Hello,

We sell surveying equipment from a catalogue to small survey offices, quarries and farm advisers. They want a hand-launched fixed-wing mapping drone that one person can carry to a field and fly alone. We expect to sell 800 a year.

It has to stay up for an hour with our standard camera on one of our 15.2 V, 3,700 mAh packs, so about 50 W on average. The pack is 104 x 48 x 32 mm, weighs 326 g and has an XT60 plug. The camera weighs 111 g and measures 60 x 48 x 38 mm, plus a lens 34 mm across and 30 mm long. It has four M2.5 threads on 36 x 28 mm. Other cameras with the same body and threads weigh up to 380 g. Users must be able to change cameras in the field without tools.

Ready to fly with the heaviest camera, it may weigh 1.8 kg at most. Span is limited to 1.3 m. For the car it must come apart, again without tools, into pieces no longer than 750 mm.

There is no runway. It comes down on stubble and short grass, sinking at up to 2 m/s, and must be fit to fly again. It works in light rain and must make headway against a 12 m/s wind. Each photo needs a survey-grade satellite position, and the drone must measure its height above ground for an automatic landing.

Without camera and pack, we want to build it for under €1,500. Wings get broken, so a spare wing must cost us no more than €60 to make.

We do assembly, bonding and testing ourselves, and have a small machine shop and a few printers. Our regular suppliers cover sheet metal, castings, composites, plastics and foam moulding, turned parts, cut sheet and circuit boards.

Please send us a proposal.

Kind regards,
Product manager, survey equipment

## Design

## What an hour in the air and a throw by hand demand

I budget 1,330 g with the standard camera. The heaviest adds 269 g, which makes 1,600 g, or 15.7 N.

- **Launch.** The wing area is about 0.33 m², counted through the body. At a lift coefficient of 0.85 the stall speed is √(2 × 15.7 / (1.225 × 0.33 × 0.85)) = 9.6 m/s. Whether a firm throw and the thrust that follows it reach that isn't shown yet; the throws asked for under the propeller must tell.
- **Gust.** A 5 m/s gust at 20 m/s gives about 6 g. Some 74% of the lift acts outside the wing joints, so each wing pulls up with 0.37 × 15.7 × 6 = 35 N.
- **Energy.** With a glide ratio of 8 at 13 m/s and a drive efficiency of 50%, flight takes 13 / 8 × 13 / 0.5 = 42 W. Electronics add about 8 W. The pack holds 56 Wh.

## Choosing the layout

| Question | Chosen | Rejected, and why |
|---|---|---|
| Stability | Swept flying wing with elevons | A tail 600 mm behind the balance point needs about 0.085 m², makes the aircraft over 900 mm long, and adds a third field joint |
| Landing | On the belly | A parachute for 2 m/s needs about 8 m² of cloth and drifts in the wind; wheels catch in stubble |
| Wing | Ribbed foam shell with a carbon spar | Laid-up skins take hand work that a €60 wing can't carry; solid foam of the same grade is heavier |
| Elevon drive | Servo in the body, coupled at the joint | A servo in the wing makes every spare dearer and needs a plug at the joint |

The propeller pushes from the tail, behind the camera. The camera sits at 281.5 mm aft, close to the balance point near 270, so the heaviest one moves the balance by only 0.269 × 11.5 / 1.6 = 2 mm. The pack, at 196, balances the motor.

## One straight push mounts a wing

The joint is turned 30° to the centreline. Spar, rear strut and elevon hinge all lie square to it, so one push seats both tubes, couples the elevon and closes a snap clip. A button on top frees the clip.

The 35 N act about 220 mm outside the joint, giving 7.7 N m. The 8 x 7 mm spar has a section modulus of 20.8 mm³, so it sees 370 MPa. Carbon tubes commonly bear twice that, but a 0.5 mm wall can split where the socket grips it, so the bought tube needs a bending test in its socket. At the inner end of its socket the moment is about 10 N m. There, tees lead it into an 8 x 6 mm cross tie. A nose bar and four rails complete the frame, which also carries the battery deck and the motor.

The wing's foam skin is 3.5 mm thick. A bonded lower cover, 3.2 mm over its cells, makes it a closed box against twist.

## Coupling an elevon that hangs loose

The crank on the servo has a pointed pin at a radius of 15 mm. It finds an elevon hanging up to 15° off and lifts it into line. At other angles the wing stops short of its catch, so it can't click home uncoupled.

At 30 m/s and full 25° travel, with a hinge coefficient of 0.25, the elevon needs 0.25 × 551 Pa × 0.024 m² × 0.062 m = 0.21 N m. The servo gives 0.32 N m at its peak and 0.11 N m continuously. Full travel at that speed must therefore be brief; at 20 m/s the need is 0.09 N m.

The hinge is a 0.1 mm film over a 2 mm gap. Its strain is 0.1 × 0.436 / (2 × 2) = 1.1%.

## A propeller that reaches below the belly

The 215 mm propeller turns 54 mm above the ground line, so a blade can reach 53.5 mm below the belly. Rubber bands hold it on its seat and let it tip aside. Thrust presses it onto the seat.

In a launch the blades pass close to the throwing hand. The autopilot must therefore keep the motor off (its software isn't in the model yet) until it has been armed by radio, has felt the throw and has given the hand time to get clear; before release, throws with the heaviest camera must show that the drone still gathers speed before it sinks to the ground.

At 18 A the motor gives 0.0106 × 18 = 0.19 N m, or 225 W at 11,300 rpm. With 60% of that in the air stream I estimate 12 N of static thrust, three quarters of the greatest weight. Cruise takes about 0.05 N m of the 0.12 N m rating. The 152 mm pitch at 12,500 rpm corresponds to 32 m/s. At 20 m/s the drag is at most 13 / 8 × (20 / 13)² = 3.8 N and takes 3.8 × 20 / 0.5 = 152 W of the motor's 250 W, so by this estimate the drone gains 8 m/s on a 12 m/s headwind.

## Landing without hitting the camera

The camera hangs from its cover and touches nothing below. Its lens ends 17 mm above the belly line, and the foam can rise 11 mm before the collar round the lens meets the camera body. I estimate 7 to 9 mm at 2 m/s. Two cross ribs lead the blow into the frame and the body's sides. A 0.3 mm polypropylene skin takes the scraping.

Springs on the camera's plate click under keepers, so a fingertip lifts cover and camera together.

## Materials and processes for 800 a year

| Pieces | Material | Process, and what it asks |
|---|---|---|
| Bodies, wings, elevons, covers of wings and stubs | Foam, 60 g/l | Steam moulding; draft, and small beads for thin walls |
| Fins | Foam sheet, 3 mm | Die cutting |
| Belly skin; leading-edge strips | PP; PETG | Vacuum forming |
| Hinge films; tray frame and keepers | PET; PC | Die cutting |
| Root ribs, tray, lids, deck, finger plates, bezel, pitot parts, antenna cover and cap | ASA | Injection moulding; draft |
| Light dome | PC | Injection moulding |
| Corners, tail joint, bushes, motor mount | PA6-GF30 | Injection moulding; the tube seats are open |
| Wing clips; camera plate and couplers | PA6; acetal | Injection moulding |
| Tees, drive plates, rangefinder bracket | PA12 | Laser sintering; bores may point any way |
| Propeller seat | Aluminium 6061-T6 | Turning, milling, anodising |
| Circuit boards | FR4 | Etching, reflow soldering |

The foam grade matters. I estimate 210 g of mouldings at 60 g/l; at 150 g/l they would add 315 g and break the mass limit.

Carbon tubes, motor, controller, servos, camera, rangefinder, antennas, fan, magnets and screws are bought.

## Wiring, air and water

The battery plug is the isolator. A 30 A fuse feeds only the motor, and a 5 A fuse feeds the 5 V converters, so a blown motor fuse leaves the elevons live.

The satellite antenna stands on top. The rangefinder looks down through its own foam collar. The camera's exposure line reaches the satellite receiver, which times each photo.

Cooling air enters under the controller and leaves past the motor and through a slot beside the status light. The battery deck roofs the power board, and the belly's rooms have drains.

## Assembly and service

1. Bond the tubes, joints and deck in a jig, then bond this frame into the upper body.
2. Fit the motor mount from behind, the ribs and the servos.
3. Build the autopilot on its tray and screw it in.
4. Screw on the lower body.
5. Push on the wings; fit camera, pack and propeller.

With the belly and wings off, the boards and servos can be unplugged and unscrewed, and the controller comes out once its tie is cut. The frame can't be separated from the upper body, so the two are replaced together.

## Check against the brief

| Target | Verdict |
|---|---|
| 1.8 kg with the heaviest camera | Met on the budget: 1.60 kg |
| Span 1.3 m | Met: 1.16 m over the fins |
| Pieces up to 750 mm | Met: a wing with its spar is about 680 mm |
| No tools for wings and camera | Wings: met, they click in. Camera: met if every camera is sold screwed to its own plate and cover, which the buyer has yet to confirm; the three click in as a set |
| One hour, standard camera | To be tested: 56 / 50 = 1.1 h to an empty pack, so an hour leaves 6 Wh for climb and reserve; about 53 minutes with the heaviest |
| Landing at 2 m/s | To be tested by dropping |
| 12 m/s wind, light rain | To be tested |
| Photo position, height above ground | Equipment fitted; accuracy to be tested |
| €1,500 build, €60 wing | Not costed; moulded foam and wings without electronics serve both, but suppliers' quotes and assembly times are needed before release |

**Weak spots that stay open**

- The pitch margin is small. The quarter point of the mean chord lies at 297 mm aft, 27 mm behind the balance, and the body may take half of that. Balance needs checking before flight, and the body's share must be worked out; if too little is left, the nose needs ballast, as the pack fills its bay: 60 g at 40 mm aft would move the balance 10 mm forward.
- No carbon runs through the middle of the tees, so they are swollen to 18 mm there. The 10 N m give 17 MPa, against some 45 MPa for sintered PA12, but a bonded tee must still be tested under repeated loads.
- The landing clearance under the camera has only a few millimetres in hand, less the sag of plate and cover under the heaviest one. Work out that sag and, if it uses up the gap, lower the collar and the rear cross rib, which is as high.

design.py (build123d, millimetres) builds the pieces and their assembly, and ends with product, the parts list, where each made piece names the folder of its shop programs. Its other words: bodies: what moves as one, the first standing still; joins: how the copies of a body hold; joints: a tree, each at 0 in the pose drawn; cables: drawn only; order: each copy with the way it comes from, and how far; show: about six seconds of the product at work; flexes: a piece that bends as the hinge; yearly: how many are made in a year; spec: the ratings, loads, sizes and flows of such a product; drives: what moves each axis; tools: tool points with their payload; balances: it walks, flies, swims or balances. Part 1 of 4:

FILE: design.py
"""Hand-launched flying-wing mapping drone: foam body, two plug-on wings with elevons, one pusher propeller."""

import math
from bisect import bisect
from functools import cache
from itertools import accumulate

from build123d import *


# Body pieces have their origin at the nose, on the plane where the halves part; "aft" is the distance behind the nose.
# Wing pieces have theirs on the wing joint: x runs outward, square to the joint, and "chord" runs back along it.

# Pod
BELLY_DEPTH = 54  # parting plane above the ground
NECK_AFT = 411  # where the foam ends
POD_ROWS = [  # aft, half width, height, depth, fullness above and below, fairing width and height, keel
    (0, 8, 3, 2, 2, 2, 0, 3, 0),
    (2, 21, 7, 3, 2.1, 2.1, 0, 3, 0),
    (6, 31, 12, 5, 2.2, 2.2, 0, 3, 0),
    (19, 47, 21, 10, 2.4, 2.3, 0, 3, 0),
    (39, 63, 30, 16, 2.6, 2.3, 0, 3, 2),
    (60, 75, 37, 23, 2.8, 2.3, 0, 3, 4),
    (80, 84, 42, 29, 2.9, 2.3, 2, 3, 5),
    (100, 90, 45, 35, 3.1, 2.3, 12, 5, 4),
    (120, 94, 47, 40, 3.2, 2.4, 18, 8, 3),
    (160, 97, 49, 48, 3.3, 2.6, 18, 15, 1),
    (200, 97, 48, 53, 3.3, 2.7, 18, 18, 0),
    (240, 96, 47, 54, 3.3, 2.8, 18, 17, 0),
    (280, 92, 44, 54, 3.3, 2.8, 17, 13, 0),
    (320, 83, 40, 49, 3.1, 2.7, 16, 11, 0),
    (348, 72, 37, 43, 2.8, 2.5, 17, 14, 0),
    (372, 57, 33, 37, 2.5, 2.3, 16, 13, 0),
    (392, 41, 30, 32, 2.2, 2.1, 3, 5, 0),
    (NECK_AFT, 33, 28, 28, 2, 2, 0, 3, 0),
    (440, 25.5, 25.5, 25.5, 2, 2, 0, 3, 0)]  # the lines run on into the motor mount
FAIRING_FADE = 3.5  # height over which the fairing runs out into the pod
KEEL_HALF_WIDTH = 18
FOAM_DRAFT, CELL_DRAFT, CELL_RADIUS = 2, 1, 3
BEAD_DENSITY = 60
FOAM_WALL, SIDE_WALL, BELLY_WALL = 4.5, 4, 5.5  # the fairing thickens the sides, and the floor is thickest where the belly is deepest
ROOM_AFT, CEILING_Z = 22, 26  # the nose is solid foam as far as ROOM_AFT; a coaming round the front bay comes down to CEILING_Z
BULKHEADS, BULKHEAD_WEB = [(161, 167), (224, 240)], 5  # from aft, to aft; over the tees the rear one is a web
TEE_POCKET = (70, 38, 40, 13)  # x, width, length, height
FLOOR_RIB, FLOOR_RIB_AFT, DAM_Z = 5, 163, -13  # a rib parts the belly's front rooms; cables pass above DAM_Z
PIER_X, PIER_AFT = -32, (FLOOR_RIB_AFT, 217)  # with the front rib it stands under the battery's deck
LANDING_RIB, LANDING_RIB_AFT, RAIL_PIER_X = 9, 296, 48  # two ribs lead a landing round the camera: one into the cross tie, one into the rear rails and the pod's sides
TIE_PIERS = [(-55, -37), (-13, 3)]  # from x, to x: here the front one rises to the cross tie, between the cables
BELLY_X, BELLY_AFT, BELLY_PLAY = 108, 15, 0.2  # the lower body lies behind the nose and between the stubs, which are in one piece with the upper body
STUB_COVER_CHORDS = (77, 212)  # a bonded cover shuts the stub's cells and the beds of wing socket and dipole
STUB_CELLS = [[(-12, 91), (-95, 91), (-66, 142), (-12, 147)], [(-12, 165), (-51, 170), (-34, 213), (-12, 213)]]  # before and behind the socket: span, chord
CABLE_GATE = (56, 17)  # width and height of the notch in the front bulkhead
PEGS, PEG_D, PEG_HEIGHT = [(99, 138), (-99, 138)], 9, 6
SKIN, SKIN_EDGE_Z, SKIN_END_AFT, SKIN_CENTRE = 0.3, -11, 409, (0, -235, 62)
AIR_INLET, AIR_INLET_D, RANGEFINDER_WINDOW_D = (0, 345), 14, 32
DRAINS, DRAIN_D, COLLAR_GRIP = (154, 219, 245, 317), 4, 6  # one on the keel in each room; length of the rangefinder's seat in its foam collar

# Wing
LEAD_APEX, LEAD_SWEEP = 33, 35.7
TRAIL_APEX, TRAIL_SWEEP = 386, 28.75
ROOT_X, TIP_X, STUB_X = 90, 531, 40
AIRFOIL = [  # part of the chord; top and bottom at the root; top and bottom at the tip
    (0, 0, 0, 0, 0),
    (0.01, 3.6, 2.9, 2.5, 2),
    (0.03, 7.2, 4.4, 4.8, 3),
    (0.07, 11.6, 5.9, 7.6, 4),
    (0.15, 16.6, 7.2, 10.8, 4.8),
    (0.3, 19.6, 7.8, 12.8, 5.2),
    (0.45, 17.2, 7.4, 11.8, 5),
    (0.6, 11.8, 6.2, 9.2, 4.3),
    (0.76, 6.5, 4.5, 6.1, 3.4),
    (0.9, 3, 2.8, 3.1, 2.3),
    (1, 1.5, 1.5, 1.5, 1.5)]  # the trailing edge is 3 thick
TIP_CORNER = [(TIP_X, 0), (539, 1.5), (546, 4.5), (552, 10), (556, 17), (559, 27), (561, 40)]  # x, how far the leading edge falls back
JOINT_SWEEP, JOINT_OFFSET, DIHEDRAL = 30, 259, 2
HINGE_CHORD, HINGE_Z = 265, 5.9
SLOT_X, SLOT_WIDTH = 431, 2.5
ELEVON_ROOT, HINGE_GAP, HINGE_BEVEL = 7, 2, 32  # the film bends over the gap, by 1.1% at full travel
ELEVON_TRAVEL = 25
PROP_NOTCH = [(70, 396), (114, 429), (154, 471)]  # arc of the elevon's edge round the propeller: x, aft
STUB_TRAIL = [(41, 395), (52, 390), (67, 395)]  # arc between neck and rib
FIN_X, FIN_AFT, FIN_CANT, FIN_THICKNESS, FIN_RADIUS = 550, 462, 26, 3, 1.5
FIN_OUTLINE = [(FIN_AFT, -3), (FIN_AFT, 11), (680, 66), (705, 66), (687, -2), (560, -6)]  # aft, height along the fin
FILM, FILM_WIDTH, FILM_SPAN, FILM_RADIUS = 0.1, 14, (20, 390), 1  # hinge film
HINGE_SLOPE = 5  # the wing's top falls so much at the hinge
STRIP = 0.3  # leading-edge film
WING_SEAM, STUB_SEAM = [(194.5, 185.5), (560, 442)], [(113, 128), (176, 173.5)]  # rear edges of the strips: x, aft
SEAM_LINE, SEAM_SIZE = [(82, 80), (101, 119), *STUB_SEAM, (186, 181)], (0.8, 0.5)  # a moulded line runs on from the stub's strip to the pod and the rib; width, depth

# The wing is a ribbed shell with solid edges. Its lower skin is a bonded cover, which shuts the cells, the clip's pocket and the grooves of spar and strut: span, chord
WING_COVER_OUTLINE = [(0.3, 65), (400, 101), (439, 124), (515, 256), (0.3, 256)]
WING_SKIN, COVER_SKIN, WING_WEB, WING_LEDGE = 3.5, 3.2, 3.5, 4  # the cover is bonded to a ledge all round, and to every rib and bed
WING_RIBS = (60, 122, 183, 257, 331, 406)  # spans

# Carbon tubes: outside, bore and where they lie
SPAR_D, SPAR_BORE, SPAR_CHORD, SPAR_Z, SPAR_SPAN = 8, 7, 156, 4, (-62, 403)
STRUT_D, STRUT_BORE, STRUT_CHORD, STRUT_Z, STRUT_SPAN = 6, 5, 222, 3, (-20, 180)
TORQUE_D, TORQUE_BORE, TORQUE_Y, TORQUE_Z, TORQUE_SPAN = 4, 3, -10, -5.3, (10, 374)
SOCKET_D, SOCKET_SPAN = 10, (-65.5, -1.5)
TIE_D, TIE_BORE, TIE_AFT, TIE_HALF = 8, 6, 231.5, 82
RAIL_D, RAIL_BORE, FRAME_Z = 6, 5, 1.7
RAIL_NODE, RAIL_FRONT, RAIL_REAR = (78, TIE_AFT), (62, 68), (17, 400)
RAIL_START = 9  # a rail ends so far from its node
NOSE_BAR_HALF = 65
BOND = 0.1  # play of a tube in foam or in carbon; moulded and sintered seats have twice as much or more
SADDLE_WALL, SADDLE_LENGTH, SADDLE_RISE, SADDLE_END = 1.8, 22, 3, 4  # rise above the tube's axis; draft of the ends
TEE_WALL, TEE_TIE_GRIP, TEE_RAIL_GRIP = 2.3, 25, 16
TEE_NODE_X, TEE_NODE_D, TEE_FLARE = 89, 18, 14  # where no carbon runs through the tee, it bears 25 N m, twice what the spar does
BODY_SCREWS = [(48, RAIL_FRONT[1]), (64, TIE_AFT), (0, 396)]  # x (both sides), aft
POST_Z, POST_D, BUSH_D, BUSH_LENGTH, BUSH_FLANGE_D, BUSH_FLANGE = -10, 22, 6.6, 5, 12, 1.5

# Root rib
RIB_WALL, RIB_WEB, RIB_PROUD, RIB_DEPTH, RIB_END = 1.2, 1.2, 0.3, 19, 308
RIB_EDGE = [(-18.5, 45), (-18.5, 50), (-8, 68), (-8, 248), (-16, 258), (-16, 291), (-9, 298), (-8, RIB_END + 1)]  # inner edge: span, chord
RIB_WEBS, RIB_WEB_WALL, STRUT_BOSS_D = (101, 119), 1, 9  # chords and thickness of the webs beside the clip's window
TONGUES = [(40, 100.3), (119.7, 149), (163, 216), (228, 245)]  # chords between which the stub's foam fills the rib, and is bonded to its rim and face
HUMP = [(246, None), (253, 13.8), (291, 13.8), (300, 4.6)]  # over the servo: chord, z
CLIP_CHORD, CLIP_Z, CLIP_THICKNESS, CLIP_WIDTH, CLIP_TONGUE = 110, 7, 2, 18, 12
CLIP_SPAN, CLIP_ROOT, CLIP_BARB, CLIP_LIFT, CLIP_PLAY = (-6.5, 56), 22, 1.3, 0.6, 0.3
CLIP_KEYS, CLIP_KEY, CLIP_STOP = (34, 48), (1.6, 3), 1.5  # spans and size of the ribs that key it into the foam; travel of its button
BUTTON_SPAN, BUTTON_SIZE, BUTTON_TOP, BUTTON_DISH, BUTTON_DISH_Z = 6, (8, 17), 18.4, (14, 25), 15.8

# Servo drive
SERVO_LENGTH, SERVO_WIDTH, SERVO_AXIS, SERVO_EARS, SERVO_HOLES, SERVO_EAR = 23, 10, 5, 32, 28, 3
SERVO_DOWN, SERVO_UP, SERVO_COLLAR, SERVO_SPAN = 16, 6, 3.5, -13.5  # from the back of the ears, which lies at SERVO_SPAN
SERVO_SCREW_SPAN, SERVO_WELL_D = -1.8, 4.4  # its screws lie sunk in the rib's face
SPLINE_D, SPLINE_ROOT_D, SPLINE_TEETH, SPLINE_LENGTH = 4.8, 4.3, 21, 3
COUPLER_D, COUPLER_SPAN, COUPLER_HUB, COUPLER_PILOT_D, COUPLER_LENGTH = 7.6, -3.7, 4.1, 5, 9
CRANK, CRANK_ARM, CRANK_ANGLE = 15, 1.6, 360 / SPLINE_TEETH  # it points aft, one tooth down
PIN_D, PIN_LAND, PIN_POINT, PIN_TAPER, PIN_WALL = 8.4, 2.6, 7.3, 27, 1.3  # the crank's pointed pin finds an elevon that hangs up to 15 degrees off
CRANK_KEY, KEY_PLAY, PIN_SLOT = 1.6, 1.2, 0.6  # at any other angle the key stops the wing 3 short of its catch
BARREL_D, DRIVE_PLATE, DRIVE_WALL = 9.6, 1.2, 1.1
DRIVE_BLOCK, DRIVE_BLOCK_SPAN = [(2.2, 0), (21, 0), (21, -7.5), (10, -9.3), (5.8, -9.3)], 17  # behind the hinge, height; how far it is let into the elevon
DRIVE_PLATE_OUTLINE = [(2.3, 0.6), (3.7, 29), (6.4, 30), (6.6, 38), (30, 36), (30, 20), (12, 0.6)]  # span, behind the hinge
DRIVE_PLATE_BOSS = [(5, 6), (5, 28), (26, 28)]

# Top panels
PANEL, PANEL_GAP, PANEL_RADIUS = 1.2, 0.3, 3
PANEL_GATE, PLATE_GATE, GATE_ROOM = 6, 2, 0.8  # gate widths of panels and small plates; tray and bezel have a notch in their seat for the vestige
TRAY_EDGE = [(57.5, 82), (67, 119), (73, 155)]  # right side, an arc: x, aft
LID_EDGE = [(75.5, 165), (77.5, 195), (78, 224.5)]
COVER_EDGE = [(76.5, 239), (72, 282), (62, 324.5)]
TRAY_BAY, LID_BAY, COVER_BAY = [(53, 87), (67, 152)], [(64, 169), (64, 223)], [(62, 242), (52, 321)]  # openings
BAY_Z, BAY_RADIUS = 45, 5  # the openings have these sizes at BAY_Z
SKIRT_WALL, SKIRT_PLAY, SKIRT_DEPTH, DRAFT = 1.3, 0.8, 5, 0.6
LATCH_HALF = 19.5
LATCHES, NOTCH_R = [(151.8, 164.7, 1), (224.8, 238.7, 1), (324.8, 343, -1)], 11  # from aft, to aft, end with the finger notch; its radius
SCOOP_DEPTHS, SCOOP_DAM = (6, 10, 10), 3  # dams keep rain in the front scoop out of the bays
GRIP_SIZE = (56, 9)  # width and depth of the camera cover's skirt behind the two edges that it is lifted by
MAGNET_D, MAGNET_HEIGHT, MAGNET_BOSS_D = 6, 2, 8.6
LID_MAGNETS = [(70.5, 195, 36.8)]  # x, aft, z where the two meet
MAGNET_PAD, MAGNET_PAD_Z = 18, 30  # length and underside of the foam that holds the body's magnet
BEZEL_AFT, BEZEL_SIZE, LIGHT_AFT, LIGHT_D, LIGHT_Z, VENT_AFT, VENT_SIZE = 373, (29, 37), 381, 8.6, 24.5, 368, (2, 6)
DOME_HEIGHT, LAMP_SEAT_D = 8, 5.2

# Autopilot
TRAY_SCREWS, TRAY_BOSS_D, TRAY_SKIRT_Z, TRAY_SKIRT_WALL, TRAY_RIB = [(46, 95), (57.5, 144.3)], 7.2, 30, 1.5, 1
TRAY_FRAME, TRAY_FRAME_OUTER, TRAY_FRAME_INNER = 1.5, [(59, 83), (74, 153)], [(41, 91), (41, 100), (56, 100), (64, 139.5), (52.5, 139.5), (52.5, 149.3)]
TRAY_FRAME_RADII, TRAY_COAMING = (5, 2), [(59, 82), (78, 166)]  # the foam that the frame bears on
STACK_AFT, STACK_HOLES, BOARD_SIZE, BOARD, STACK_BOSS_D = 124, (64, 38), (71, 45), 1, 6.6
SPACERS, SPACER_AF, SPACER_STUD = (8, 10), 5, 6
RADIO_OUTLINE = [(35.5, 22.5), (35.5, 14), (24, 14), (24, -4), (35.5, -15.5), (35.5, -22.5), (28.5, -22.5), (21, -15)]  # one side
RADIO_SIZE, RADIO_Y = (33, 27, 3.5), 1
RANGEFINDER_AT, RANGEFINDER_SIZE, RANGEFINDER_Z, RANGEFINDER_LENS_D = (-48, 125), (20, 30, 36), -18, 12
RANGEFINDER_RADIUS, RANGEFINDER_SCREW_Z, RANGEFINDER_SCREW_PITCH, BRACKET = 8, -5, 8, 2
ANTENNA_AT, ANTENNA_D, ANTENNA_HEIGHT, ANTENNA_STUD = (39, 120), 18, 32, 9
TURRET_D, TURRET_Z, TURRET_STEP_D, TURRET_STEP, ANTENNA_COVER_HEIGHT, CAP_D, CAP = 24, 48, 21, 2, 38, 21.6, 1.2
PITOT_X, PITOT_BASE_AFT, PITOT_BASE_SIZE, PITOT_BASE = -25, 112, (15, 48), 2
PITOT_SCREWS = [(94, 43.6), (131, 47.3)]  # aft, height of the tray there
MAST_AFT, MAST_TAIL, MAST_RADII, MAST_Z, MAST_HEIGHT, MAST_WALL = 108, 10, (4.6, 3.4), 49, 42, 1.3
SPIGOT_D, SPIGOT_LENGTH, PITOT_BORE, PITOT_DROP, SEAL_D, SEAL_Z = 4.1, 9, 2.2, 6, 7.3, 42.5
TENON_LENGTH, TENON_WALL = 14, 1.2  # the mast is solvent-bonded over a hollow tenon on its base
SPIGOT_TIP = (1.2, 3.2)  # length and diameter of the cone that leads it into the O-ring
ELBOW_Z, ELBOW_TURN, ELBOW_STEM, ELBOW_BODY, ELBOW_BORE = 36, 20, (4.2, 3.5), (6, 5.5), 1.8  # the tray's hose elbow, under the seal: its shoulder; degrees forward; diameters and lengths
ELBOW_BARB = (2.8, 3.3, 7)  # shank, barb and length
FAN_AT, FAN_Z, FAN_D, FAN_HEIGHT, FAN_HUB_D, FAN_EARS, FAN_EAR = (44.7, 120), 31, 25, 7, 14, 31, 2
FAN_TURN = 15  # its front ear points inboard, where the tray stands high enough for the screw
STATIC_AFT, STATIC_D, STATIC_Z, STATIC_BARB, STATIC_BORE = 142, 6.5, 43.4, (3, 5.5), 1.8
AIRSPEED_AT, AIRSPEED_PORTS = (-18, 124), [(0.7, -3.1), (-0.9, 3.1)]  # the airspeed sensor, and its 3.1 nipples for pitot and static vent: x, aft
HOSE, HOSE_BEND, HOSE_Z, HOSE_LOOP_X, HOSE_LOOP_Z = (4.5, 2.6), 6.5, 31, -1, (31.5, 42.4)  # outside and bore; radius; foot of the nipples; where both loops turn
DIPOLE_D, DIPOLE_CHORD, DIPOLE_Z, DIPOLE_SPAN = 4, 85, 2.5, (-90, -30)

# Battery, power and camera
BATTERY_X, BATTERY_AFT, BATTERY_SIZE = -8, 196, (104, 48, 32)  # to the left, so that fingers reach the plug
BATTERY_PLAY, PULL_X, PULL_SIZE = 1.5, 16, (12, 36, 7)  # room on each side for a pack that swells; its pull loop
DECK, DECK_HALF, DECK_AFT, DECK_RIM, DECK_WALL = 1.3, 66, (160, 227), 4, 1.2
DECK_SADDLE, HARNESS_GATE = (27, 61), 26  # where it hangs over the front rails, from their node; way of the autopilot's harness
STRAP_X, STRAP_WIDTH, STRAP, STRAP_SLOT = -14, 16, 1, 2.5
POWER_AT, POWER_SIZE, POWER_HOLES, POWER_DROP, POWER_BOARD = (31.5, BATTERY_AFT), (69, 44), (62, 37), 9, 1.6
LEAD_D, XT30_PITCH, XT30_PINS, XT30_NOSE = 3, 5, 7.5, 14  # 16 AWG; the controller's socket: its pins lie so far from the board's edge, and from its mouth
PLUG_X, PLUG_SIZE, PLUG_PITCH = 59, (8.2, 15.8, 16), 7.2  # XT60
USB_AT, USB_WAY = (54, 182), (13.5, 7.5)  # an upright USB-C socket for logs and firmware; room for its plug
ESC_AFT, ESC_SIZE, SHELF = 344, (24, 44, 8), 1.5
MOTOR_PLUG, MOTOR_PLUG_NOSE, PHASE_D, PHASE_PITCH = (12, 5.4, 9), 6, 2.2, 3.5  # MR30
CAMERA_AFT, CAMERA_SIZE, CAMERA_HOLES, LENS_D, LENS_LENGTH = 281.5, (60, 48, 38), (36, 28), 34, 30
BARREL, LENS_FLARE, COLLAR_PLAY, COLLAR_GAP = (38, 10), 5, 1, 11  # a foam collar surrounds the lens and touches nothing: the belly can give by COLLAR_GAP before it meets the camera
CAMERA_PLUG, CAMERA_PLUG_NOSE, CAMERA_SOCKET_AT = (13, 6, 12), 6, (10, 13)  # its socket is in the camera's right side: behind the middle, below the top
LEAD_TIE, LEAD_TIE_SPAN = (2.5, 7.8), 47  # width of the tie that holds the camera's lead on the right rear rail, and of the lead; its place from the rail's node
CAMERA_PLATE, CAMERA_PLATE_Z, COVER_SCREWS, COVER_SEAT_Z, COVER_BOSS_D = 2, 33, (71, 68), 41.5, 8
CAMERA_Z = CAMERA_PLATE_Z - CAMERA_PLATE - CAMERA_SIZE[2]  # its underside
PLATE_RIB = (1.5, 4)  # thickness and height of the ribs by which the plate bears the heaviest camera in a landing
COVER_WELL_D, COVER_DISH, BLISTER_Z, BLISTER_RADIUS, BLISTER_LENGTH = 6.2, 10, 35.7, 8, 45
COVER_WELL, COVER_WELL_TURN = [(2.6, -5), (5.6, 4.2)], 35  # the front screws lie in shield-shaped wells that point outward: half width, aft
# Two U-springs on the camera's plate click under keepers. They have no buttons: a fingertip under the cover's edge lifts one end at a time. Sizes run fore and aft from the camera's middle
KEEPER_Z, KEEPER_SIZE, KEEPER_RADIUS, KEEPER_EDGE = 24.5, (54, 9, 2), 1, 39  # a keeper's top is at KEEPER_Z
CATCH_LEGS, CATCH_WALLS, CATCH_WIDTH, CATCH_DEPTH, CATCH_RADIUS = (24.4, 38.4), (3.2, 2.6), 17, 21, 6  # inner and outer leg
CATCH_BITE, CATCH_RAMP, CATCH_PLAY, CATCH_ANGLE = 1.5, 5, 0.1, 45  # the barb's holding face leans so far from upright

# Sockets on the boards, as x and aft in the airframe
POWER_SOCKETS = {"autopilot": (15.5, 174), "camera": (10, 218), "throttle": (20.5, 218), "motor": (35, 218), "right servo": (47, 218), "left servo": (-3, 190), "light": (-3, 202)}
COMPUTER_SOCKETS = {"power": (15.5, 146.5), "sensors": (12, 101.5), "radio": (-12, 101.5)}
SENSOR_SOCKETS = {"computer": (12, 101.5), "rangefinder": (-35.5, 125), "antenna": (22.5, 133), "fan": (35.5, 131)}
RADIO_SOCKET = (-12, 101.5)
CORE_D, CORE_PITCH = 1, 1.25  # 26 AWG in JST GH plugs

# Motor and propeller
MOUNT_ROWS = [(NECK_AFT, 33, 28), (420, 28.8, 26.8), (429, 26.6, 26), (438, 25.6, 25.4), (447, 24, 24), (455, 21.2, 21.2)]  # aft, half width, half height
MOUNT_WALL, COWL_AFT, CHIN_SLOPE, MOTOR_AFT, FIREWALL, FIREWALL_R = 1.1, 439, 6, 429, 2.5, 18.2
MOUNT_SCREWS, MOUNT_BOSS_D, SPOKES, CHIN_NOTCH_AFT = (33.6, 24.2), 6.4, (15, 165, 245, 295), 441  # the screws are driven from behind, past the bell and through two notches in the chin
TAIL_PLATE_AFT, TAIL_PLATE, TAIL_PLATE_D, TAIL_BOSS = 412, 3, 37, (7.4, 5)  # diameter and height of the bosses for the mount's inserts
LEAD_NOTCH, LEAD_NOTCH_Z, PLUG_WINDOW, AIR_SLOT, AIR_SLOT_Z = 8.4, -11.2, (13, 14), (12, 6), 11.5  # ways of the phase leads, their plug and the air
MOTOR_D, MOTOR_LENGTH, MOTOR_BASE, MOTOR_HOLES, STATOR_D, SHAFT_D, SHAFT_FLAT = 35, 30, 4, (19, 16), 28, 4, 1.6  # M3 on the 16 x 19 cross
BEARING_D, BEARING_WIDTH, BEARING_Z = 9, 4, (1, 22)
SEAT_D, SEAT_LENGTH, SEAT_COLLAR, SEAT_GROOVE, SEAT_NECK_D, SEAT_CHAMFER = 25, 12, 7, 2.2, 10, 0.8
HUB_BORE, HUB_FLATS = 8, 7  # the propeller's double-D bore
PILOT_D, PILOT_FLATS = HUB_BORE - 0.2, HUB_FLATS - 0.2
PILOT_LENGTH, PILOT_LAND, PILOT_TIP_D = 6, 2, 5  # its cone leads a propeller that has tipped aside back onto the seat
SET_SCREW_Z, BAND_X, BAND_Y, BAND_D, NOTCH_D = 3.5, 6, 9.3, 1.5, 2.8  # bands and their notches
PROP_D, PROP_PITCH, PROP_TILT, HUB_D, HUB_LENGTH = 215, 152, 17, 20, 12
BLADE_ROWS = [(7.5, 10, 4), (20, 16.5, 3.2), (34, 20, 2.6), (48, 21, 2.2), (62, 20, 1.9), (76, 17.5, 1.6), (90, 13.5, 1.3), (101, 9, 1), (PROP_D / 2, 3.5, 0.7)]  # radius, chord, thickness

# Screws
CLEAR = {2: 2.3, 2.2: 2.4, 2.5: 2.8, 3: 3.4}
PILOT = {2.2: 1.7}
INSERT_HOLE = {2.5: 3.3, 3: 3.8}  # 0.2 under the knurl of a heat-set insert
INSERT_LENGTH = 4


def sin(degrees):
    return math.sin(math.radians(degrees))


def cos(degrees):
    return math.cos(math.radians(degrees))


def tan(degrees):
    return math.tan(math.radians(degrees))


AIRFRAME = Pos(0, 0, BELLY_DEPTH)
JOINT = Rot(0, 0, -JOINT_SWEEP) * Pos(JOINT_OFFSET, 0, 0)
PLAN = JOINT.inverse()  # the body's x and aft, for a wing piece
WING = JOINT * Rot(0, -DIHEDRAL, 0)


def through(rows, stations, t):
    """The row at t, on curves that pass through the rows and never overshoot them."""
    k = min(max(bisect(stations, t) - 1, 0), len(rows) - 2)
    step = stations[k + 1] - stations[k]
    u, out = (t - stations[k]) / step, []
    for column in zip(*rows):
        rates = [(column[i + 1] - column[i]) / (stations[i + 1] - stations[i]) for i in (max(k - 1, 0), k, min(k + 1, len(rows) - 2))]
        p, q = (2 * a * b / (a + b) if a * b > 0 else 0 for a, b in zip(rates, rates[1:]))
        out.append((1 + 2 * u) * (1 - u) ** 2 * column[k] + u * (1 - u) ** 2 * step * p + u * u * (3 - 2 * u) * column[k + 1] + u * u * (u - 1) * step * q)
    return out


def evenly(rows, count):
    """Rows at even steps along the outline, so that a loft through them doesn't bulge."""
    run = [0, *accumulate(math.hypot(b[0] - a[0], b[1] + b[6] - a[1] - a[6]) for a, b in zip(rows, rows[1:]))]
    return [through(rows, run, run[-1] * k / (count - 1)) for k in range(count)]


def spline(points):
    return Edge.make_spline([Vector(p) for p in points], parameters=list(range(len(points))))


def arch(aft, half, high, fullness, side, fairing=0, fairing_z=0, keel=0, base=0):
    """A half section of the pod, above (side 1) or below (side -1) the height base."""
    fine = []
    for k in range(181):
        across, z = abs(cos(k / 2)) ** (2 / fullness), high * sin(k / 2) ** (2 / fullness)
        x = across * (half - z * tan(FOAM_DRAFT) + fairing / (1 + math.exp((z - fairing_z) / FAIRING_FADE)))
        fine.append((x, z + keel * math.exp(-(x / KEEL_HALF_WIDTH) ** 2) * (1 - across)))
    run = [0, *accumulate(math.dist(a, b) for a, b in zip(fine, fine[1:]))]
    quarter = [through(fine, run, run[-1] * (k / 14) ** 1.4) for k in range(15)]
    points = [(x, -aft, base + side * z) for x, z in quarter] + [(-x, -aft, base + side * z) for x, z in quarter[-2::-1]]
    return Wire([spline(points), Edge.make_line(points[-1], points[0])])


@cache
def pod(side):
    """The pod above or below the parting. The lower fairing is as wide as the upper, but runs out sooner."""
    sections = []
    for aft, half, high, deep, above, below, fairing, fairing_z, keel in evenly(POD_ROWS, 40):
        if side > 0:
            sections.append(arch(aft, half, high, above, 1, fairing, fairing_z))
        else:
            matched = fairing * (1 + math.exp(-fairing_z / 3 / FAIRING_FADE)) / (1 + math.exp(-fairing_z / FAIRING_FADE))
            sections.append(arch(aft, half, deep, below, -1, matched, fairing_z / 3, keel))
    return Solid.make_loft(sections)


def pod_row(aft):
    return through(POD_ROWS, [row[0] for row in POD_ROWS], aft)


@cache
def room(side):
    """The hollow in one half of the pod; it reaches 1 past the parting and past the neck."""
    sections = []
    for k in range(20):
        aft = ROOM_AFT + (NECK_AFT + 1 - ROOM_AFT) * k / 19
        _, half, high, deep, above, below, _, _, keel = pod_row(aft)
        wall, roof, floor = (thick * math.hypot(1, b - a) for thick, a, b in zip((SIDE_WALL, FOAM_WALL, FOAM_WALL), pod_row(aft - 0.5)[1:], pod_row(aft + 0.5)[1:]))
        floor += (BELLY_WALL - FOAM_WALL) * max(2 * deep / BELLY_DEPTH - 1, 0)
        if side > 0:
            sections.append(arch(aft, half - wall, high - roof + 1, above, 1, base=-1))
        else:
            sections.append(arch(aft, half - wall, deep - floor + 1, below, -1, keel=keel, base=1))
    return Solid.make_loft(sections)


def crown(drop):
    """The top of the pod, let down by drop: the underside of a panel, or its seat."""
    return Pos(0, 0, -drop) * pod(1)


def lead(x):
    return LEAD_APEX + x * tan(LEAD_SWEEP)


def trail(x):
    return TRAIL_APEX + x * tan(TRAIL_SWEEP)


def foil_heights(x, part):
    """Top and bottom of the wing at that part of the chord."""
    _, root_top, root_bottom, tip_top, tip_bottom = through(AIRFOIL, [math.sqrt(row[0]) for row in AIRFOIL], math.sqrt(max(part, 0)))
    out = (x - ROOT_X) / (TIP_X - ROOT_X)
    return root_top + (tip_top - root_top) * out, -root_bottom - (tip_bottom - root_bottom) * out


def grown(point, stations, grow):
    """Points of an upright section, moved square to it by grow."""
    points = []
    for u in stations:
        along = (point(min(u + 0.001, 1)) - point(max(u - 0.001, -1))).normalized()
        points.append(point(u) + Vector(0, along.Z / cos(LEAD_SWEEP), -along.Y) * grow)
    return points


def foil(x, back=0, grow=0):
    """The wing's section at x, with its leading edge set back."""
    def point(u):
        return Vector(x, -lead(x) - back - u * u * (trail(x) - lead(x) - back), foil_heights(x, u * u)[u < 0])

    points = grown(point, [k / 16 for k in range(16, -17, -1)], grow)
    return Wire([spline(points), Edge.make_line(points[-1], points[0])])


@cache
def panel(grow=0):
    """The whole right wing, from inside the pod to the tip, lying flat."""
    straight = Solid.make_loft([foil(STUB_X, 0, grow), foil(TIP_X, 0, grow)], ruled=True)
    corner = Solid.make_loft([foil(x, back, grow) for x, back in TIP_CORNER])
    return straight.fuse(corner)


def outline(points, radius=0, z=0):
    """A level face through corners given as x, aft."""
    face = Face(Wire.make_polygon([(x, -aft, z) for x, aft in points]))
    face = face if face.normal_at().Z > 0 else -face
    return face.fillet_2d(radius, face.vertices()) if radius else face


def upright(points, low=-80, high=80, radius=0):
    return Solid.extrude(outline(points, radius, low), (0, 0, high - low))


def other_side(shape):
    return shape.mirror(Plane.YZ)


def left(place):
    """The place on the left that matches one on the right."""
    plane = Plane(place)
    flip = lambda v: Vector(-v.X, v.Y, v.Z)
    return Plane(flip(plane.origin), -flip(plane.x_dir), flip(plane.z_dir)).location


def arc_cut(arc, corners):
    """All that lies behind an arc, as far as the corners."""
    start, middle, end = ((x, -aft, -40) for x, aft in arc)
    rest = Wire.make_polygon([end, *((x, -aft, -40) for x, aft in corners), start], close=False)
    return Solid.extrude(Face(Wire([Edge.make_three_point_arc(start, middle, end), *rest.edges()])), (0, 0, 80))


def spanwise(points, start, end):
    """A prism along the wing, through corners given as chord, z."""
    return Solid.extrude(Face(Wire.make_polygon([(start, -chord, z) for chord, z in points])), (end - start, 0, 0))


FIN_PLANE = Plane((FIN_X, 0, 0), x_dir=(0, 1, 0), z_dir=(cos(FIN_CANT), 0, -sin(FIN_CANT)))
HINGE = Pos(0, -HINGE_CHORD, HINGE_Z) * Rot(HINGE_SLOPE, 0, 0)  # the seat of the hinge film
HINGE_AXIS = Pos(0, -HINGE_CHORD, HINGE_Z + FILM / 2)
OUTWARD = Rot(0, 90, 0) * Rot(0, 0, 90)  # turns z along the wing and y upward
FLIP = Rot(0, 180, 0)


def both(points):
    """Points on the right, and their matches on the left."""
    return [(side * x, *rest) for x, *rest in points for side in ((1, -1) if x else (1,))]


def around(points):
    """A closed outline from its right half."""
    return [*points, *((-x, y) for x, y in points[::-1])]


def at(x, aft, z=0):
    return Pos(x, -aft, z)


def in_body(place):
    return place.position.X, -place.position.Y, place.position.Z


def across(aft):
    """A plane across the propeller's axis; its z points aft and its y up."""
    return Plane.XZ.offset(aft)


def post(x, aft, start, end, d, draft=0):
    """An upright cylinder or cone from height start to end, d across at end, and wider toward start by its draft."""
    way, length = math.copysign(1, end - start), abs(end - start)
    plane = Plane((x, -aft, start), z_dir=(0, 0, way))
    return Solid.make_cone(d / 2 + length * tan(draft), d / 2, length, plane) if draft else Solid.make_cylinder(d / 2, length, plane)


def cored(x, aft, mouth, floor, d):
    """A hole with draft, d across just inside its mouth."""
    return post(x, aft, mouth, floor, d - 2 * (abs(floor - mouth) - 2) * tan(DRAFT), DRAFT)


def drafted(face, z, start, end, draft):
    """A solid between two heights, with this outline of lines and arcs at height z; it narrows from start to end."""
    prism = Solid.extrude(Pos(0, 0, min(start, end)) * face, (0, 0, abs(end - start)))
    walls = prism.faces().filter_by(Plane.XY, reverse=True)
    return prism.draft(walls, Plane((0, 0, z), z_dir=(0, 0, end - start)), draft)


def rounded(x, aft, width, length, radius):
    """A level rectangle with round corners."""
    return outline([(x + i * width / 2, aft + j * length / 2) for i, j in ((1, -1), (1, 1), (-1, 1), (-1, -1))], radius)


def groove(place, span, d, open_to=-1):
    """A round-bottomed groove along x of that place, open below (or above)."""
    r, deep = d / 2, 25 * open_to
    flare = r + 25 * tan(FOAM_DRAFT)
    walls = Wire.make_polygon([(span[0], y, z) for y, z in ((r, 0), (flare, deep), (-flare, deep), (-r, 0))], close=False)
    bottom = Edge.make_three_point_arc((span[0], -r, 0), (span[0], 0, -r * open_to), (span[0], r, 0))
    return place * Solid.extrude(Face(Wire([*walls.edges(), bottom])), (span[1] - span[0], 0, 0))


def rod(place, span, d):
    """A cylinder along x of that place."""
    return place * Solid.make_cylinder(d / 2, span[1] - span[0], Plane.YZ.offset(span[0]))


def toward(start, end):
    """A place on the frame at start, with x toward end."""
    return at(*start, FRAME_Z) * Rot(0, 0, math.degrees(math.atan2(start[1] - end[1], end[0] - start[0])))


SPAR = Pos(0, -SPAR_CHORD, SPAR_Z)
STRUT = Pos(0, -STRUT_CHORD, STRUT_Z)
TORQUE = HINGE * Pos(0, TORQUE_Y, TORQUE_Z)
DIPOLE = JOINT * Pos(0, -DIPOLE_CHORD, DIPOLE_Z)
TIE, NOSE_BAR = at(0, TIE_AFT, FRAME_Z), at(0, RAIL_FRONT[1], FRAME_Z)
FRONT_RAIL, REAR_RAIL = toward(RAIL_NODE, RAIL_FRONT), toward(RAIL_NODE, RAIL_REAR)
FRONT_RUN, REAR_RUN = math.dist(RAIL_NODE, RAIL_FRONT), math.dist(RAIL_NODE, RAIL_REAR)
FRONT_RAIL_SPAN, REAR_RAIL_SPAN = (RAIL_START, round(FRONT_RUN) - 5), (RAIL_START, round(REAR_RUN))


# Outlines of the panels on top of the pod

def panel_face(edge):
    right = [Vector(x, -aft) for x, aft in edge]
    other = [Vector(-x, -aft) for x, aft in edge[::-1]]
    face = Face(Wire([Edge.make_three_point_arc(*right), Edge.make_line(right[-1], other[0]), Edge.make_three_point_arc(*other), Edge.make_line(other[-1], right[0])]))
    return face.fillet_2d(PANEL_RADIUS, face.vertices())


def latch_face(k):
    start, end, notched = LATCHES[k]
    face = outline([(LATCH_HALF, start), (LATCH_HALF, end), (-LATCH_HALF, end), (-LATCH_HALF, start)])
    return face if notched > 0 else face.fillet_2d(end - start - 2, face.vertices().sort_by(Axis.Y)[:2])


def finger_notch(k):
    """Centre and diameter of the notch in a latch plate."""
    start, end, notched = LATCHES[k]
    return 0, end if notched > 0 else start, 2 * NOTCH_R


def bezel_face():
    return rounded(0, BEZEL_AFT, *BEZEL_SIZE, BEZEL_SIZE[0] / 2 - 0.5)


def column(face, grow=0):
    """All of the pod's top that lies over this outline."""
    return Solid.extrude(Pos(0, 0, 15) * (Face(face.outer_wire().offset_2d(grow)) if grow else face), (0, 0, 45))


def bay_face(corners, inset=0):
    face = outline(around(corners), BAY_RADIUS)
    return Face(face.outer_wire().offset_2d(-inset)) if inset else face


def rib_zone():
    """All that lies outside a stub's end, in the wing's coordinates."""
    return upright([*RIB_EDGE, (-8, 330), (500, 330), (500, 0), (-18.5, 0)], -40, 40)


# Foam pieces, steam-moulded

@cache
def stub():
    """The wing from inside the pod to beyond the joint."""
    with BuildPart() as whole:
        add(panel())
        add(upright([(0, 0), (230, 0), (230, 500), (0, 500)]), mode=Mode.INTERSECT)
        add(arc_cut(STUB_TRAIL, [(240, 400), (240, 560), (20, 560), (20, 395)]), mode=Mode.SUBTRACT)
    return whole.part


def belly_zone(lean, play=0):
    """All that lies below the parting, behind the nose and between the stubs; its sides lean out (1) or in (-1) by their draft."""
    return drafted(outline(around([(BELLY_X + play, BELLY_AFT - play), (BELLY_X + play, 580)])), 0, *(0, -70)[::-lean], 1)


def between_chords(start, end, spans, lean=1):
    """A slice of the wing, in its coordinates; it narrows (1) or widens (-1) from the parting by its draft."""
    high, back = 25, lean * 25 * tan(1)
    return spanwise([(start + back, -high), (start, 0), (start + back, high), (end - back, high), (end, 0), (end - back, -high)], *spans)


def rib_seat():
    """What the rib takes from the stub's end: all but the tongues that fill it."""
    with BuildPart() as tongues:
        add([between_chords(start, end, (-RIB_DEPTH - 0.5, -RIB_WEB)) for start, end in TONGUES])
        add(rib_loft(-RIB_WEB + 0.5, RIB_PROUD - RIB_WALL - BOND), mode=Mode.INTERSECT)
        add(spanwise([(STRUT_CHORD, 0.5), (STRUT_CHORD, -20), (RIB_END, -20), (RIB_END, 0.5)], -30, 0), mode=Mode.SUBTRACT)  # behind the strut, the lower body meets the rib
    return rib_zone() - tongues.part


def servo_roof():
    """Blends the rib's hump into the pod, over the servo."""
    (front, top), (rear, _), (end, low) = HUMP[1:]
    return spanwise([(front, low), (front + 4, top), (rear - 1, top), (end - 2, low)], -26, -10)


def half_body(side):
    """The pod above the parting with the nose and both stubs, or the belly."""
    if side > 0:
        middle = [pod(1), pod(-1).split(across(ROOM_AFT), Keep.BOTTOM) - belly_zone(1, BELLY_PLAY)]
        right, seat = [stub() - belly_zone(1, BELLY_PLAY), WING * servo_roof()], WING * rib_seat()
    else:
        middle, right, seat = [pod(-1)], [stub().split(Plane.XY, Keep.BOTTOM)], WING * rib_zone()
    with BuildPart() as half:
        add([*middle, *right, *map(other_side, right)])
        add([seat, other_side(seat)], mode=Mode.SUBTRACT)
        split(bisect_by=across(NECK_AFT), keep=Keep.BOTTOM)
        if side < 0:
            add(belly_zone(-1), mode=Mode.INTERSECT)
    return half.part


def stub_rebate(lean, play=0):
    """The place of a stub's cover, under the parting."""
    start, end = STUB_COVER_CHORDS
    return (WING * between_chords(start - play, end + play, (-130, RIB_EDGE[2][0]), lean)).split(Plane.XY, Keep.BOTTOM)

def frame_beds(side):
    """Beds for the wing socket, the tee, the rib's boss for the rear strut and the servo, on both sides."""
    sleeve = 2 * SADDLE_WALL + 1.6
    tubes = [(WING * SPAR, (-75, 0), SOCKET_D + BOND), (WING * SPAR, (-82, SOCKET_SPAN[0] + SADDLE_LENGTH + 1), SOCKET_D + sleeve), (WING * STRUT, (STRUT_SPAN[0] - 2, 0), STRUT_BOSS_D + 4 * BOND)]
    beds = [groove(*tube) if side > 0 else rod(*tube) for tube in tubes]
    node = SOCKET_SPAN[0] + 2
    if side > 0:
        beds.append(groove(WING * SPAR, (-80, node + TEE_FLARE), TEE_NODE_D + 1.2))
    else:
        beds += [rod(WING * SPAR, (-80, node), TEE_NODE_D + 1.2), flare(WING * SPAR, node, node + TEE_FLARE, SOCKET_D + sleeve - 1.4, 0.6)]
    start = HINGE_CHORD - SERVO_AXIS - (SERVO_EARS - SERVO_LENGTH) / 2 - 1
    low, high = (-10, HINGE_Z + SERVO_WIDTH / 2 + 0.5) if side > 0 else (-0.3, 10)
    beds.append(WING * drafted(rounded(-27, start + SERVO_EARS / 2 + 1, 44, SERVO_EARS + 2, 2), high if side > 0 else low, *((low, high) if side > 0 else (high, low)), FOAM_DRAFT))
    return beds + [other_side(bed) for bed in beds]


def scoop(k):
    """The hollow for a finger under a plate's notch."""
    x, aft, d = finger_notch(k)
    hollow = post(x, aft, 55, pod_row(aft)[2] - SCOOP_DEPTHS[k], d - 1, FOAM_DRAFT)
    front, rear = TRAY_BAY[1][1] + SCOOP_DAM, LID_BAY[0][1] - SCOOP_DAM
    return hollow if k else hollow & drafted(rounded(0, (front + rear) / 2, 2 * d, rear - front, 1), BAY_Z, 56, 30, FOAM_DRAFT)


def keeper_face(sense, grow=0):
    """The outline of the front (sense 1) or rear (sense -1) keeper."""
    return rounded(0, CAMERA_AFT - sense * (KEEPER_EDGE + KEEPER_SIZE[1] / 2), KEEPER_SIZE[0] + 2 * grow, KEEPER_SIZE[1] + 2 * grow, KEEPER_RADIUS)


def cells(faces, side, place=Pos()):
    """Pockets with these outlines, from the parting up (1) or down (-1) to the wing's skin; place is where the flat wing lies."""
    with BuildPart() as pockets:
        add([drafted(face, 0, -side, 20 * side, CELL_DRAFT) for face in faces])
        add(Pos(0, 0, -WING_SKIN if side > 0 else COVER_SKIN) * place * panel(), mode=Mode.INTERSECT)
    return pockets.part


def stub_cell_faces():
    return [JOINT * outline(corners, CELL_RADIUS) for corners in STUB_CELLS]


def seam_groove():
    width, depth = SEAM_SIZE
    with BuildPart() as line:
        add(upright([*SEAM_LINE, *((x - width * sin(45), aft + width * cos(45)) for x, aft in SEAM_LINE[::-1])], 1, 40))
        add([crown(depth), Pos(0, 0, -depth) * panel()], mode=Mode.SUBTRACT)
    return line.part


@cache
def upper_blank():
    """The upper body with all that is formed from above, and the undersides of nose and stubs."""
    with BuildPart() as seats:
        add([column(face, PANEL_GAP) for face in (panel_face(TRAY_EDGE), panel_face(LID_EDGE), panel_face(COVER_EDGE), bezel_face())])
        add([column(latch_face(k), 2 * PANEL_GAP) for k in range(len(LATCHES))])
        add([column(rounded(0, edge, gate + 2, 2 * GATE_ROOM, 0.3)) for edge, gate in ((TRAY_EDGE[0][1], PANEL_GATE), (BEZEL_AFT - BEZEL_SIZE[1] / 2, PLATE_GATE))])
        add(crown(PANEL), mode=Mode.SUBTRACT)
    with BuildPart() as blank:
        add(half_body(1))
        add([stub_rebate(-1, BOND), other_side(stub_rebate(-1, BOND))], mode=Mode.SUBTRACT)
        add(seats.part, mode=Mode.SUBTRACT)
        add([seam_groove(), other_side(seam_groove())], mode=Mode.SUBTRACT)
        add([drafted(bay_face(bay), BAY_Z, 55, KEEPER_Z - 1, FOAM_DRAFT) for bay in (TRAY_BAY, LID_BAY, COVER_BAY)], mode=Mode.SUBTRACT)
        add([drafted(rounded(0, CAMERA_AFT - sense * (KEEPER_EDGE - 2), CATCH_WIDTH + 2, 10, 1), KEEPER_Z, 55, KEEPER_Z - 1, FOAM_DRAFT) for sense in (1, -1)], mode=Mode.SUBTRACT)  # ways for the camera's catches
        add([scoop(k) for k in range(len(LATCHES))], mode=Mode.SUBTRACT)
        add([drafted(well_face(*spot, PANEL + 0.6), COVER_SEAT_Z, 55, COVER_SEAT_Z - PANEL - 0.5, COVER_DISH) for spot in cover_screws()[:2]], mode=Mode.SUBTRACT)
        for x, aft, z in both(LID_MAGNETS):
            add(drafted(rounded(x - math.copysign(4, x), aft, MAGNET_BOSS_D + 9, MAGNET_BOSS_D + 1, 4.5), z, 55, z, FOAM_DRAFT), mode=Mode.SUBTRACT)
            add(post(x, aft, z + 1, z - MAGNET_HEIGHT, MAGNET_D + BOND), mode=Mode.SUBTRACT)
        add(drafted(rounded(0, (LIGHT_AFT + VENT_AFT) / 2 + 1, LIGHT_D + 2, LIGHT_AFT - VENT_AFT + 10, 5), 30, 45, 18, FOAM_DRAFT), mode=Mode.SUBTRACT)
    return blank.part


@cache
def upper_hollows():
    """What is formed from below: the rooms between the bulkheads, and the beds and ways."""
    (first, second), (third, fourth) = BULKHEADS
    tee_x, tee_width, tee_length, tee_z = TEE_POCKET
    wide, step, web = 120, tee_x - tee_width / 2 + 1, third + BULKHEAD_WEB
    rooms = [[(wide, ROOM_AFT + 1), (wide, first)], [(wide, second), (wide, third)], [(step, fourth), (step, web), (wide, web), (wide, NECK_AFT + 10)]]
    with BuildPart() as hollows:
        add([drafted(outline(around(corners), CELL_RADIUS), 0, -2, 50, FOAM_DRAFT) for corners in rooms])
        add(room(1), mode=Mode.INTERSECT)
        pads = [(outline(around(TRAY_COAMING), BAY_RADIUS), CEILING_Z), *((rounded(x, aft, 44, MAGNET_PAD, 3), MAGNET_PAD_Z) for x, aft, _ in both(LID_MAGNETS))]
        add([drafted(face, z, 55, z, FOAM_DRAFT) for face, z in pads], mode=Mode.SUBTRACT)
        for sense in (1, -1):  # each keeper lies under a pad
            add(drafted(keeper_face(sense, 11), KEEPER_Z, 55, KEEPER_Z, FOAM_DRAFT), mode=Mode.SUBTRACT)
            add(drafted(keeper_face(sense, 0.5), KEEPER_Z, -2, KEEPER_Z, FOAM_DRAFT))
        add(frame_beds(1))
        add(groove(TIE, (-TIE_HALF, TIE_HALF), TIE_D + BOND))
        for way in (groove(FRONT_RAIL, (50, 90), RAIL_D + BOND), groove(DIPOLE, (-120, DIPOLE_SPAN[1]), DIPOLE_D + BOND), drafted(rounded(tee_x, TIE_AFT, tee_width, tee_length, 3), 0, -2, tee_z, FOAM_DRAFT),
                    cells(stub_cell_faces(), 1)):
            add([way, other_side(way)])
        add(drafted(rounded(0, sum(BULKHEADS[0]) / 2, CABLE_GATE[0], 24, 3), 0, -2, CABLE_GATE[1], FOAM_DRAFT))
        add([post(x, aft, -1, PEG_HEIGHT + 1, PEG_D + 0.1, 5) for x, aft in PEGS])
    return hollows.part


def make_upper_body():
    with BuildPart() as body:
        add(upper_blank())
        add(upper_hollows(), mode=Mode.SUBTRACT)
    return body.part


@cache
def stub_cover_cell():
    """Under the stub's front cell; it leaves a ledge along the lower body."""
    return cells(stub_cell_faces()[:1], -1) & drafted(rounded(BELLY_X + WING_LEDGE + 50, TIE_AFT, 100, 200, 0), 0, 2, -20, CELL_DRAFT)


@cache
def make_right_stub_cover():
    with BuildPart() as cover:
        add(stub_rebate(1))
        add(stub(), mode=Mode.INTERSECT)
        add([belly_zone(1, BELLY_PLAY), stub_cover_cell(), *frame_beds(-1)], mode=Mode.SUBTRACT)
    return cover.part


def make_left_stub_cover():
    with BuildPart() as cover:
        add(other_side(make_right_stub_cover()))
    return cover.part


def belly_windows():
    """Openings in the belly for the lens, the rangefinder, the cooling air, water and the screws: x, aft, diameter at the top, top, draft."""
    top = POST_Z - BUSH_LENGTH
    return [(0, CAMERA_AFT, BARREL[0] + 2 * COLLAR_PLAY, CAMERA_Z - COLLAR_GAP + 1, LENS_FLARE), (*RANGEFINDER_AT, RANGEFINDER_WINDOW_D, RANGEFINDER_Z, 1), (*AIR_INLET, AIR_INLET_D, top, 1),
            *((0, aft, DRAIN_D, -30, 1) for aft in DRAINS), *((x, aft, BUSH_FLANGE_D + 1, top, 1) for x, aft in both(BODY_SCREWS))]


def skin_holes():
    """Drilled in whole millimetres, a little wider than the windows in the foam."""
    return [(x, aft, math.ceil(d + 2 * (top + BELLY_DEPTH) * tan(draft))) for x, aft, d, top, draft in belly_windows()]


@cache
def under_skin():
    """The belly, drawn in by the skin's thickness toward a point as far from its floor as from its sides."""
    return pod(-1).scale(1 - SKIN / (BELLY_DEPTH + SKIN_CENTRE[2]), about=SKIN_CENTRE)


def skin_zone():
    """Where the skin lies flush in the belly."""
    return upright([(150, 0), (150, SKIN_END_AFT), (-150, SKIN_END_AFT), (-150, 0)], -70, SKIN_EDGE_Z)


@cache
def lower_blank():
    """The lower body with all that is formed from below, the skin's rebate too, and its pegs."""
    with BuildPart() as blank:
        add(half_body(-1))
        add([post(x, aft, -1, PEG_HEIGHT, PEG_D, 5) for x, aft in PEGS])
        add([post(x, aft, -60, top, d, draft) for x, aft, d, top, draft in belly_windows()], mode=Mode.SUBTRACT)
        add(skin_zone() - under_skin(), mode=Mode.SUBTRACT)
    return blank.part


@cache
def lower_hollows():
    """The room, less posts, ribs and the two collars that part the windows of lens and rangefinder from it."""
    collar_top, finder_top = CAMERA_Z - COLLAR_GAP, RANGEFINDER_Z + COLLAR_GRIP
    finder = rounded(*RANGEFINDER_AT, RANGEFINDER_SIZE[0] + BOND, RANGEFINDER_SIZE[1] + BOND, RANGEFINDER_RADIUS)
    walls = [(rounded(0, FLOOR_RIB_AFT, 240, FLOOR_RIB, 2), -DECK), (rounded(PIER_X, sum(PIER_AFT) / 2, FLOOR_RIB, PIER_AFT[1] - PIER_AFT[0], 2), -DECK),
             (rounded(0, TIE_AFT, 240, LANDING_RIB, 2), DAM_Z), *((rounded((start + end) / 2, TIE_AFT, end - start, LANDING_RIB - 1, 2), -DECK) for start, end in TIE_PIERS),
             (rounded(0, LANDING_RIB_AFT, 240, LANDING_RIB, 2), collar_top), *((rounded(side * (RAIL_PIER_X + 30), LANDING_RIB_AFT, 60, LANDING_RIB - 1, 2), 0) for side in (1, -1))]
    rail = rod(REAR_RAIL, REAR_RAIL_SPAN, RAIL_D + BOND)
    with BuildPart() as hollows:
        add(room(-1))
        add([post(x, aft, -55, POST_Z, POST_D, FOAM_DRAFT) for x, aft in both(BODY_SCREWS)], mode=Mode.SUBTRACT)
        for face, top in walls:
            add(drafted(face, top, -56, top, 1), mode=Mode.SUBTRACT)
        add([post(0, CAMERA_AFT, -55, collar_top, BARREL[0] + 2 * (COLLAR_PLAY + FOAM_WALL), LENS_FLARE), post(*RANGEFINDER_AT, -55, finder_top, RANGEFINDER_WINDOW_D + 2 * FOAM_WALL, 1)], mode=Mode.SUBTRACT)
        add([drafted(finder, RANGEFINDER_Z, -5, RANGEFINDER_Z - 1, 1), drafted(finder, finder_top - 2, finder_top + 1, finder_top - 2, 30)])  # the rangefinder's seat, and its lead-in
        add(drafted(rounded(POWER_SOCKETS["autopilot"][0], FLOOR_RIB_AFT, HARNESS_GATE, 2 * FLOOR_RIB, 2), DAM_Z, 0, DAM_Z, FOAM_DRAFT))
        add([*frame_beds(-1), rod(TIE, (-TIE_HALF, TIE_HALF), TIE_D + BOND), rail, other_side(rail)])
        add([post(x, aft, POST_Z + 1, POST_Z - BUSH_LENGTH - 1, BUSH_D + 2 * BOND) for x, aft in both(BODY_SCREWS)])
    return hollows.part


def make_lower_body():
    with BuildPart() as body:
        add(lower_blank())
        add(lower_hollows(), mode=Mode.SUBTRACT)
    return body.part


def make_belly_skin():
    with BuildPart() as skin:
        add(pod(-1))
        add(skin_zone(), mode=Mode.INTERSECT)
        add([under_skin(), *(post(x, aft, -60, 0, d) for x, aft, d in skin_holes())], mode=Mode.SUBTRACT)
    return skin.part


@cache
def outer_panel():
    """Wing and elevon in one, with the seat of the hinge film."""
    with BuildPart() as whole:
        add(PLAN * panel())
        split(bisect_by=Plane.YZ)
        with Locations(HINGE * Pos(sum(FILM_SPAN) / 2, 0, 2)):
            Box(FILM_SPAN[1] - FILM_SPAN[0] + 1, FILM_WIDTH + 0.5, 4, mode=Mode.SUBTRACT)
    return whole.part


def inside_slot(gap):
    """All that lies inboard of the elevon's end slot, and gap beyond its middle."""
    return PLAN * upright([(0, 300), (SLOT_X + gap, 300), (SLOT_X + gap, 700), (0, 700)])


def hinge_groove():
    """The V under the film, which lets the elevon swing down."""
    half, deep = HINGE_GAP / 2, 14
    wide = half + deep * tan(HINGE_BEVEL / 2)
    top = [(HINGE_CHORD + half, HINGE_Z + 0.1), (HINGE_CHORD - half, HINGE_Z + 0.1)]
    return spanwise([*top, (HINGE_CHORD - wide, HINGE_Z - deep), (HINGE_CHORD + wide, HINGE_Z - deep)], -5, 420) & inside_slot(SLOT_WIDTH / 2)


@cache
def wing_blank():
    with BuildPart() as blank:
        add(outer_panel())
        add(spanwise([(HINGE_CHORD - HINGE_GAP / 2, -20), (HINGE_CHORD - HINGE_GAP / 2, 20), (400, 20), (400, -20)], -5, 600) & inside_slot(SLOT_WIDTH / 2), mode=Mode.SUBTRACT)
        extrude(rounded(0, HINGE_CHORD + 4, 2 * ELEVON_ROOT + 2, BARREL_D + 10, 2), amount=20, both=True, mode=Mode.SUBTRACT)  # room for the drive plate
        add(drafted(rounded(0, CLIP_CHORD, 2 * BUTTON_DISH[0], BUTTON_DISH[1], 8), BUTTON_DISH_Z, 25, BUTTON_DISH_Z, 10), mode=Mode.SUBTRACT)
        add(drafted(rounded(0, CLIP_CHORD, 2 * BUTTON_SPAN + BUTTON_SIZE[0] + 2, BUTTON_SIZE[1] + 1.2, 4), CLIP_Z, 25, CLIP_Z, FOAM_DRAFT), mode=Mode.SUBTRACT)
    return blank.part


def wing_rebate(play=0):
    """The cover's seat in the wing's underside, and all below it; with play it runs out through the root."""
    front, rear = WING_COVER_OUTLINE[0][1], WING_COVER_OUTLINE[-1][1]
    corners = [(-10, front), *WING_COVER_OUTLINE[:-1], (-10, rear)] if play else WING_COVER_OUTLINE
    face = outline(corners, 3)
    return drafted(Face(face.outer_wire().offset_2d(play)) if play else face, -8, -12, 0, FOAM_DRAFT)


def fin_seat():
    """The rebate in the wing's tip; its ends have draft."""
    low, high, wide, long = -15, 18, 20, 250
    with BuildPart() as seat:
        with BuildSketch(across(FIN_AFT - 5)):
            Polygon(*[(FIN_X + z * tan(FIN_CANT), z) for z in (high, low)], (FIN_X + 2 * wide, low), (FIN_X + 2 * wide, high), align=None)
        extrude(amount=long + 10)
        add(drafted(outline([(FIN_X + i * wide, FIN_AFT + j * long) for i, j in ((-1, 0), (1, 0), (1, 1), (-1, 1))]), high, low - 1, high + 1, FOAM_DRAFT), mode=Mode.INTERSECT)
    return seat.part


@cache
def wing_cell_faces():
    """The room inside the cover's ledge, less the ribs and the beds of spar, strut and clip."""
    beds = [(SPAR_SPAN[1], SPAR_CHORD, SPAR_D), (STRUT_SPAN[1], STRUT_CHORD, STRUT_D), (CLIP_SPAN[1], CLIP_CHORD, CLIP_WIDTH + 2)]
    with BuildSketch() as plan:
        add(outline(WING_COVER_OUTLINE))
        offset(amount=-WING_LEDGE, kind=Kind.INTERSECTION)
        add([rounded(span, SPAR_CHORD, WING_WEB, 400, 0) for span in WING_RIBS], mode=Mode.SUBTRACT)
        add([rounded(0, chord, 2 * (end + WING_WEB), width + 2 * WING_WEB, 0) for end, chord, width in beds], mode=Mode.SUBTRACT)
        fillet(plan.vertices(), CELL_RADIUS)
    return plan.faces()


@cache
def wing_hollows():
    roof = CLIP_Z + CLIP_THICKNESS + CLIP_LIFT
    with BuildPart() as hollows:
        add(cells(wing_cell_faces(), 1, PLAN))
        add([groove(SPAR, (-2, SPAR_SPAN[1] + 1), SPAR_D + BOND), groove(STRUT, (-2, STRUT_SPAN[1] + 1), STRUT_D + BOND), hinge_groove()])
        add(drafted(rounded((CLIP_SPAN[1] - 4) / 2, CLIP_CHORD, CLIP_SPAN[1] + 5, CLIP_WIDTH + 2, 2), roof, -15, roof, FOAM_DRAFT))
        add([drafted(rounded(span, CLIP_CHORD, CLIP_KEY[0] + BOND, CLIP_WIDTH - 1, 0.3), roof, roof - 1, roof + CLIP_KEY[1] + 0.3, DRAFT) for span in CLIP_KEYS])
        add(wing_rebate(BOND))
        add(PLAN * fin_seat())
    return hollows.part


@cache
def make_right_wing():
    with BuildPart() as wing:
        add(wing_blank())
        add(wing_hollows(), mode=Mode.SUBTRACT)
    return wing.part


def make_left_wing():
    with BuildPart() as wing:
        add(other_side(make_right_wing()))
    return wing.part


@cache
def wing_cover_cells():
    return cells(wing_cell_faces(), -1, PLAN)
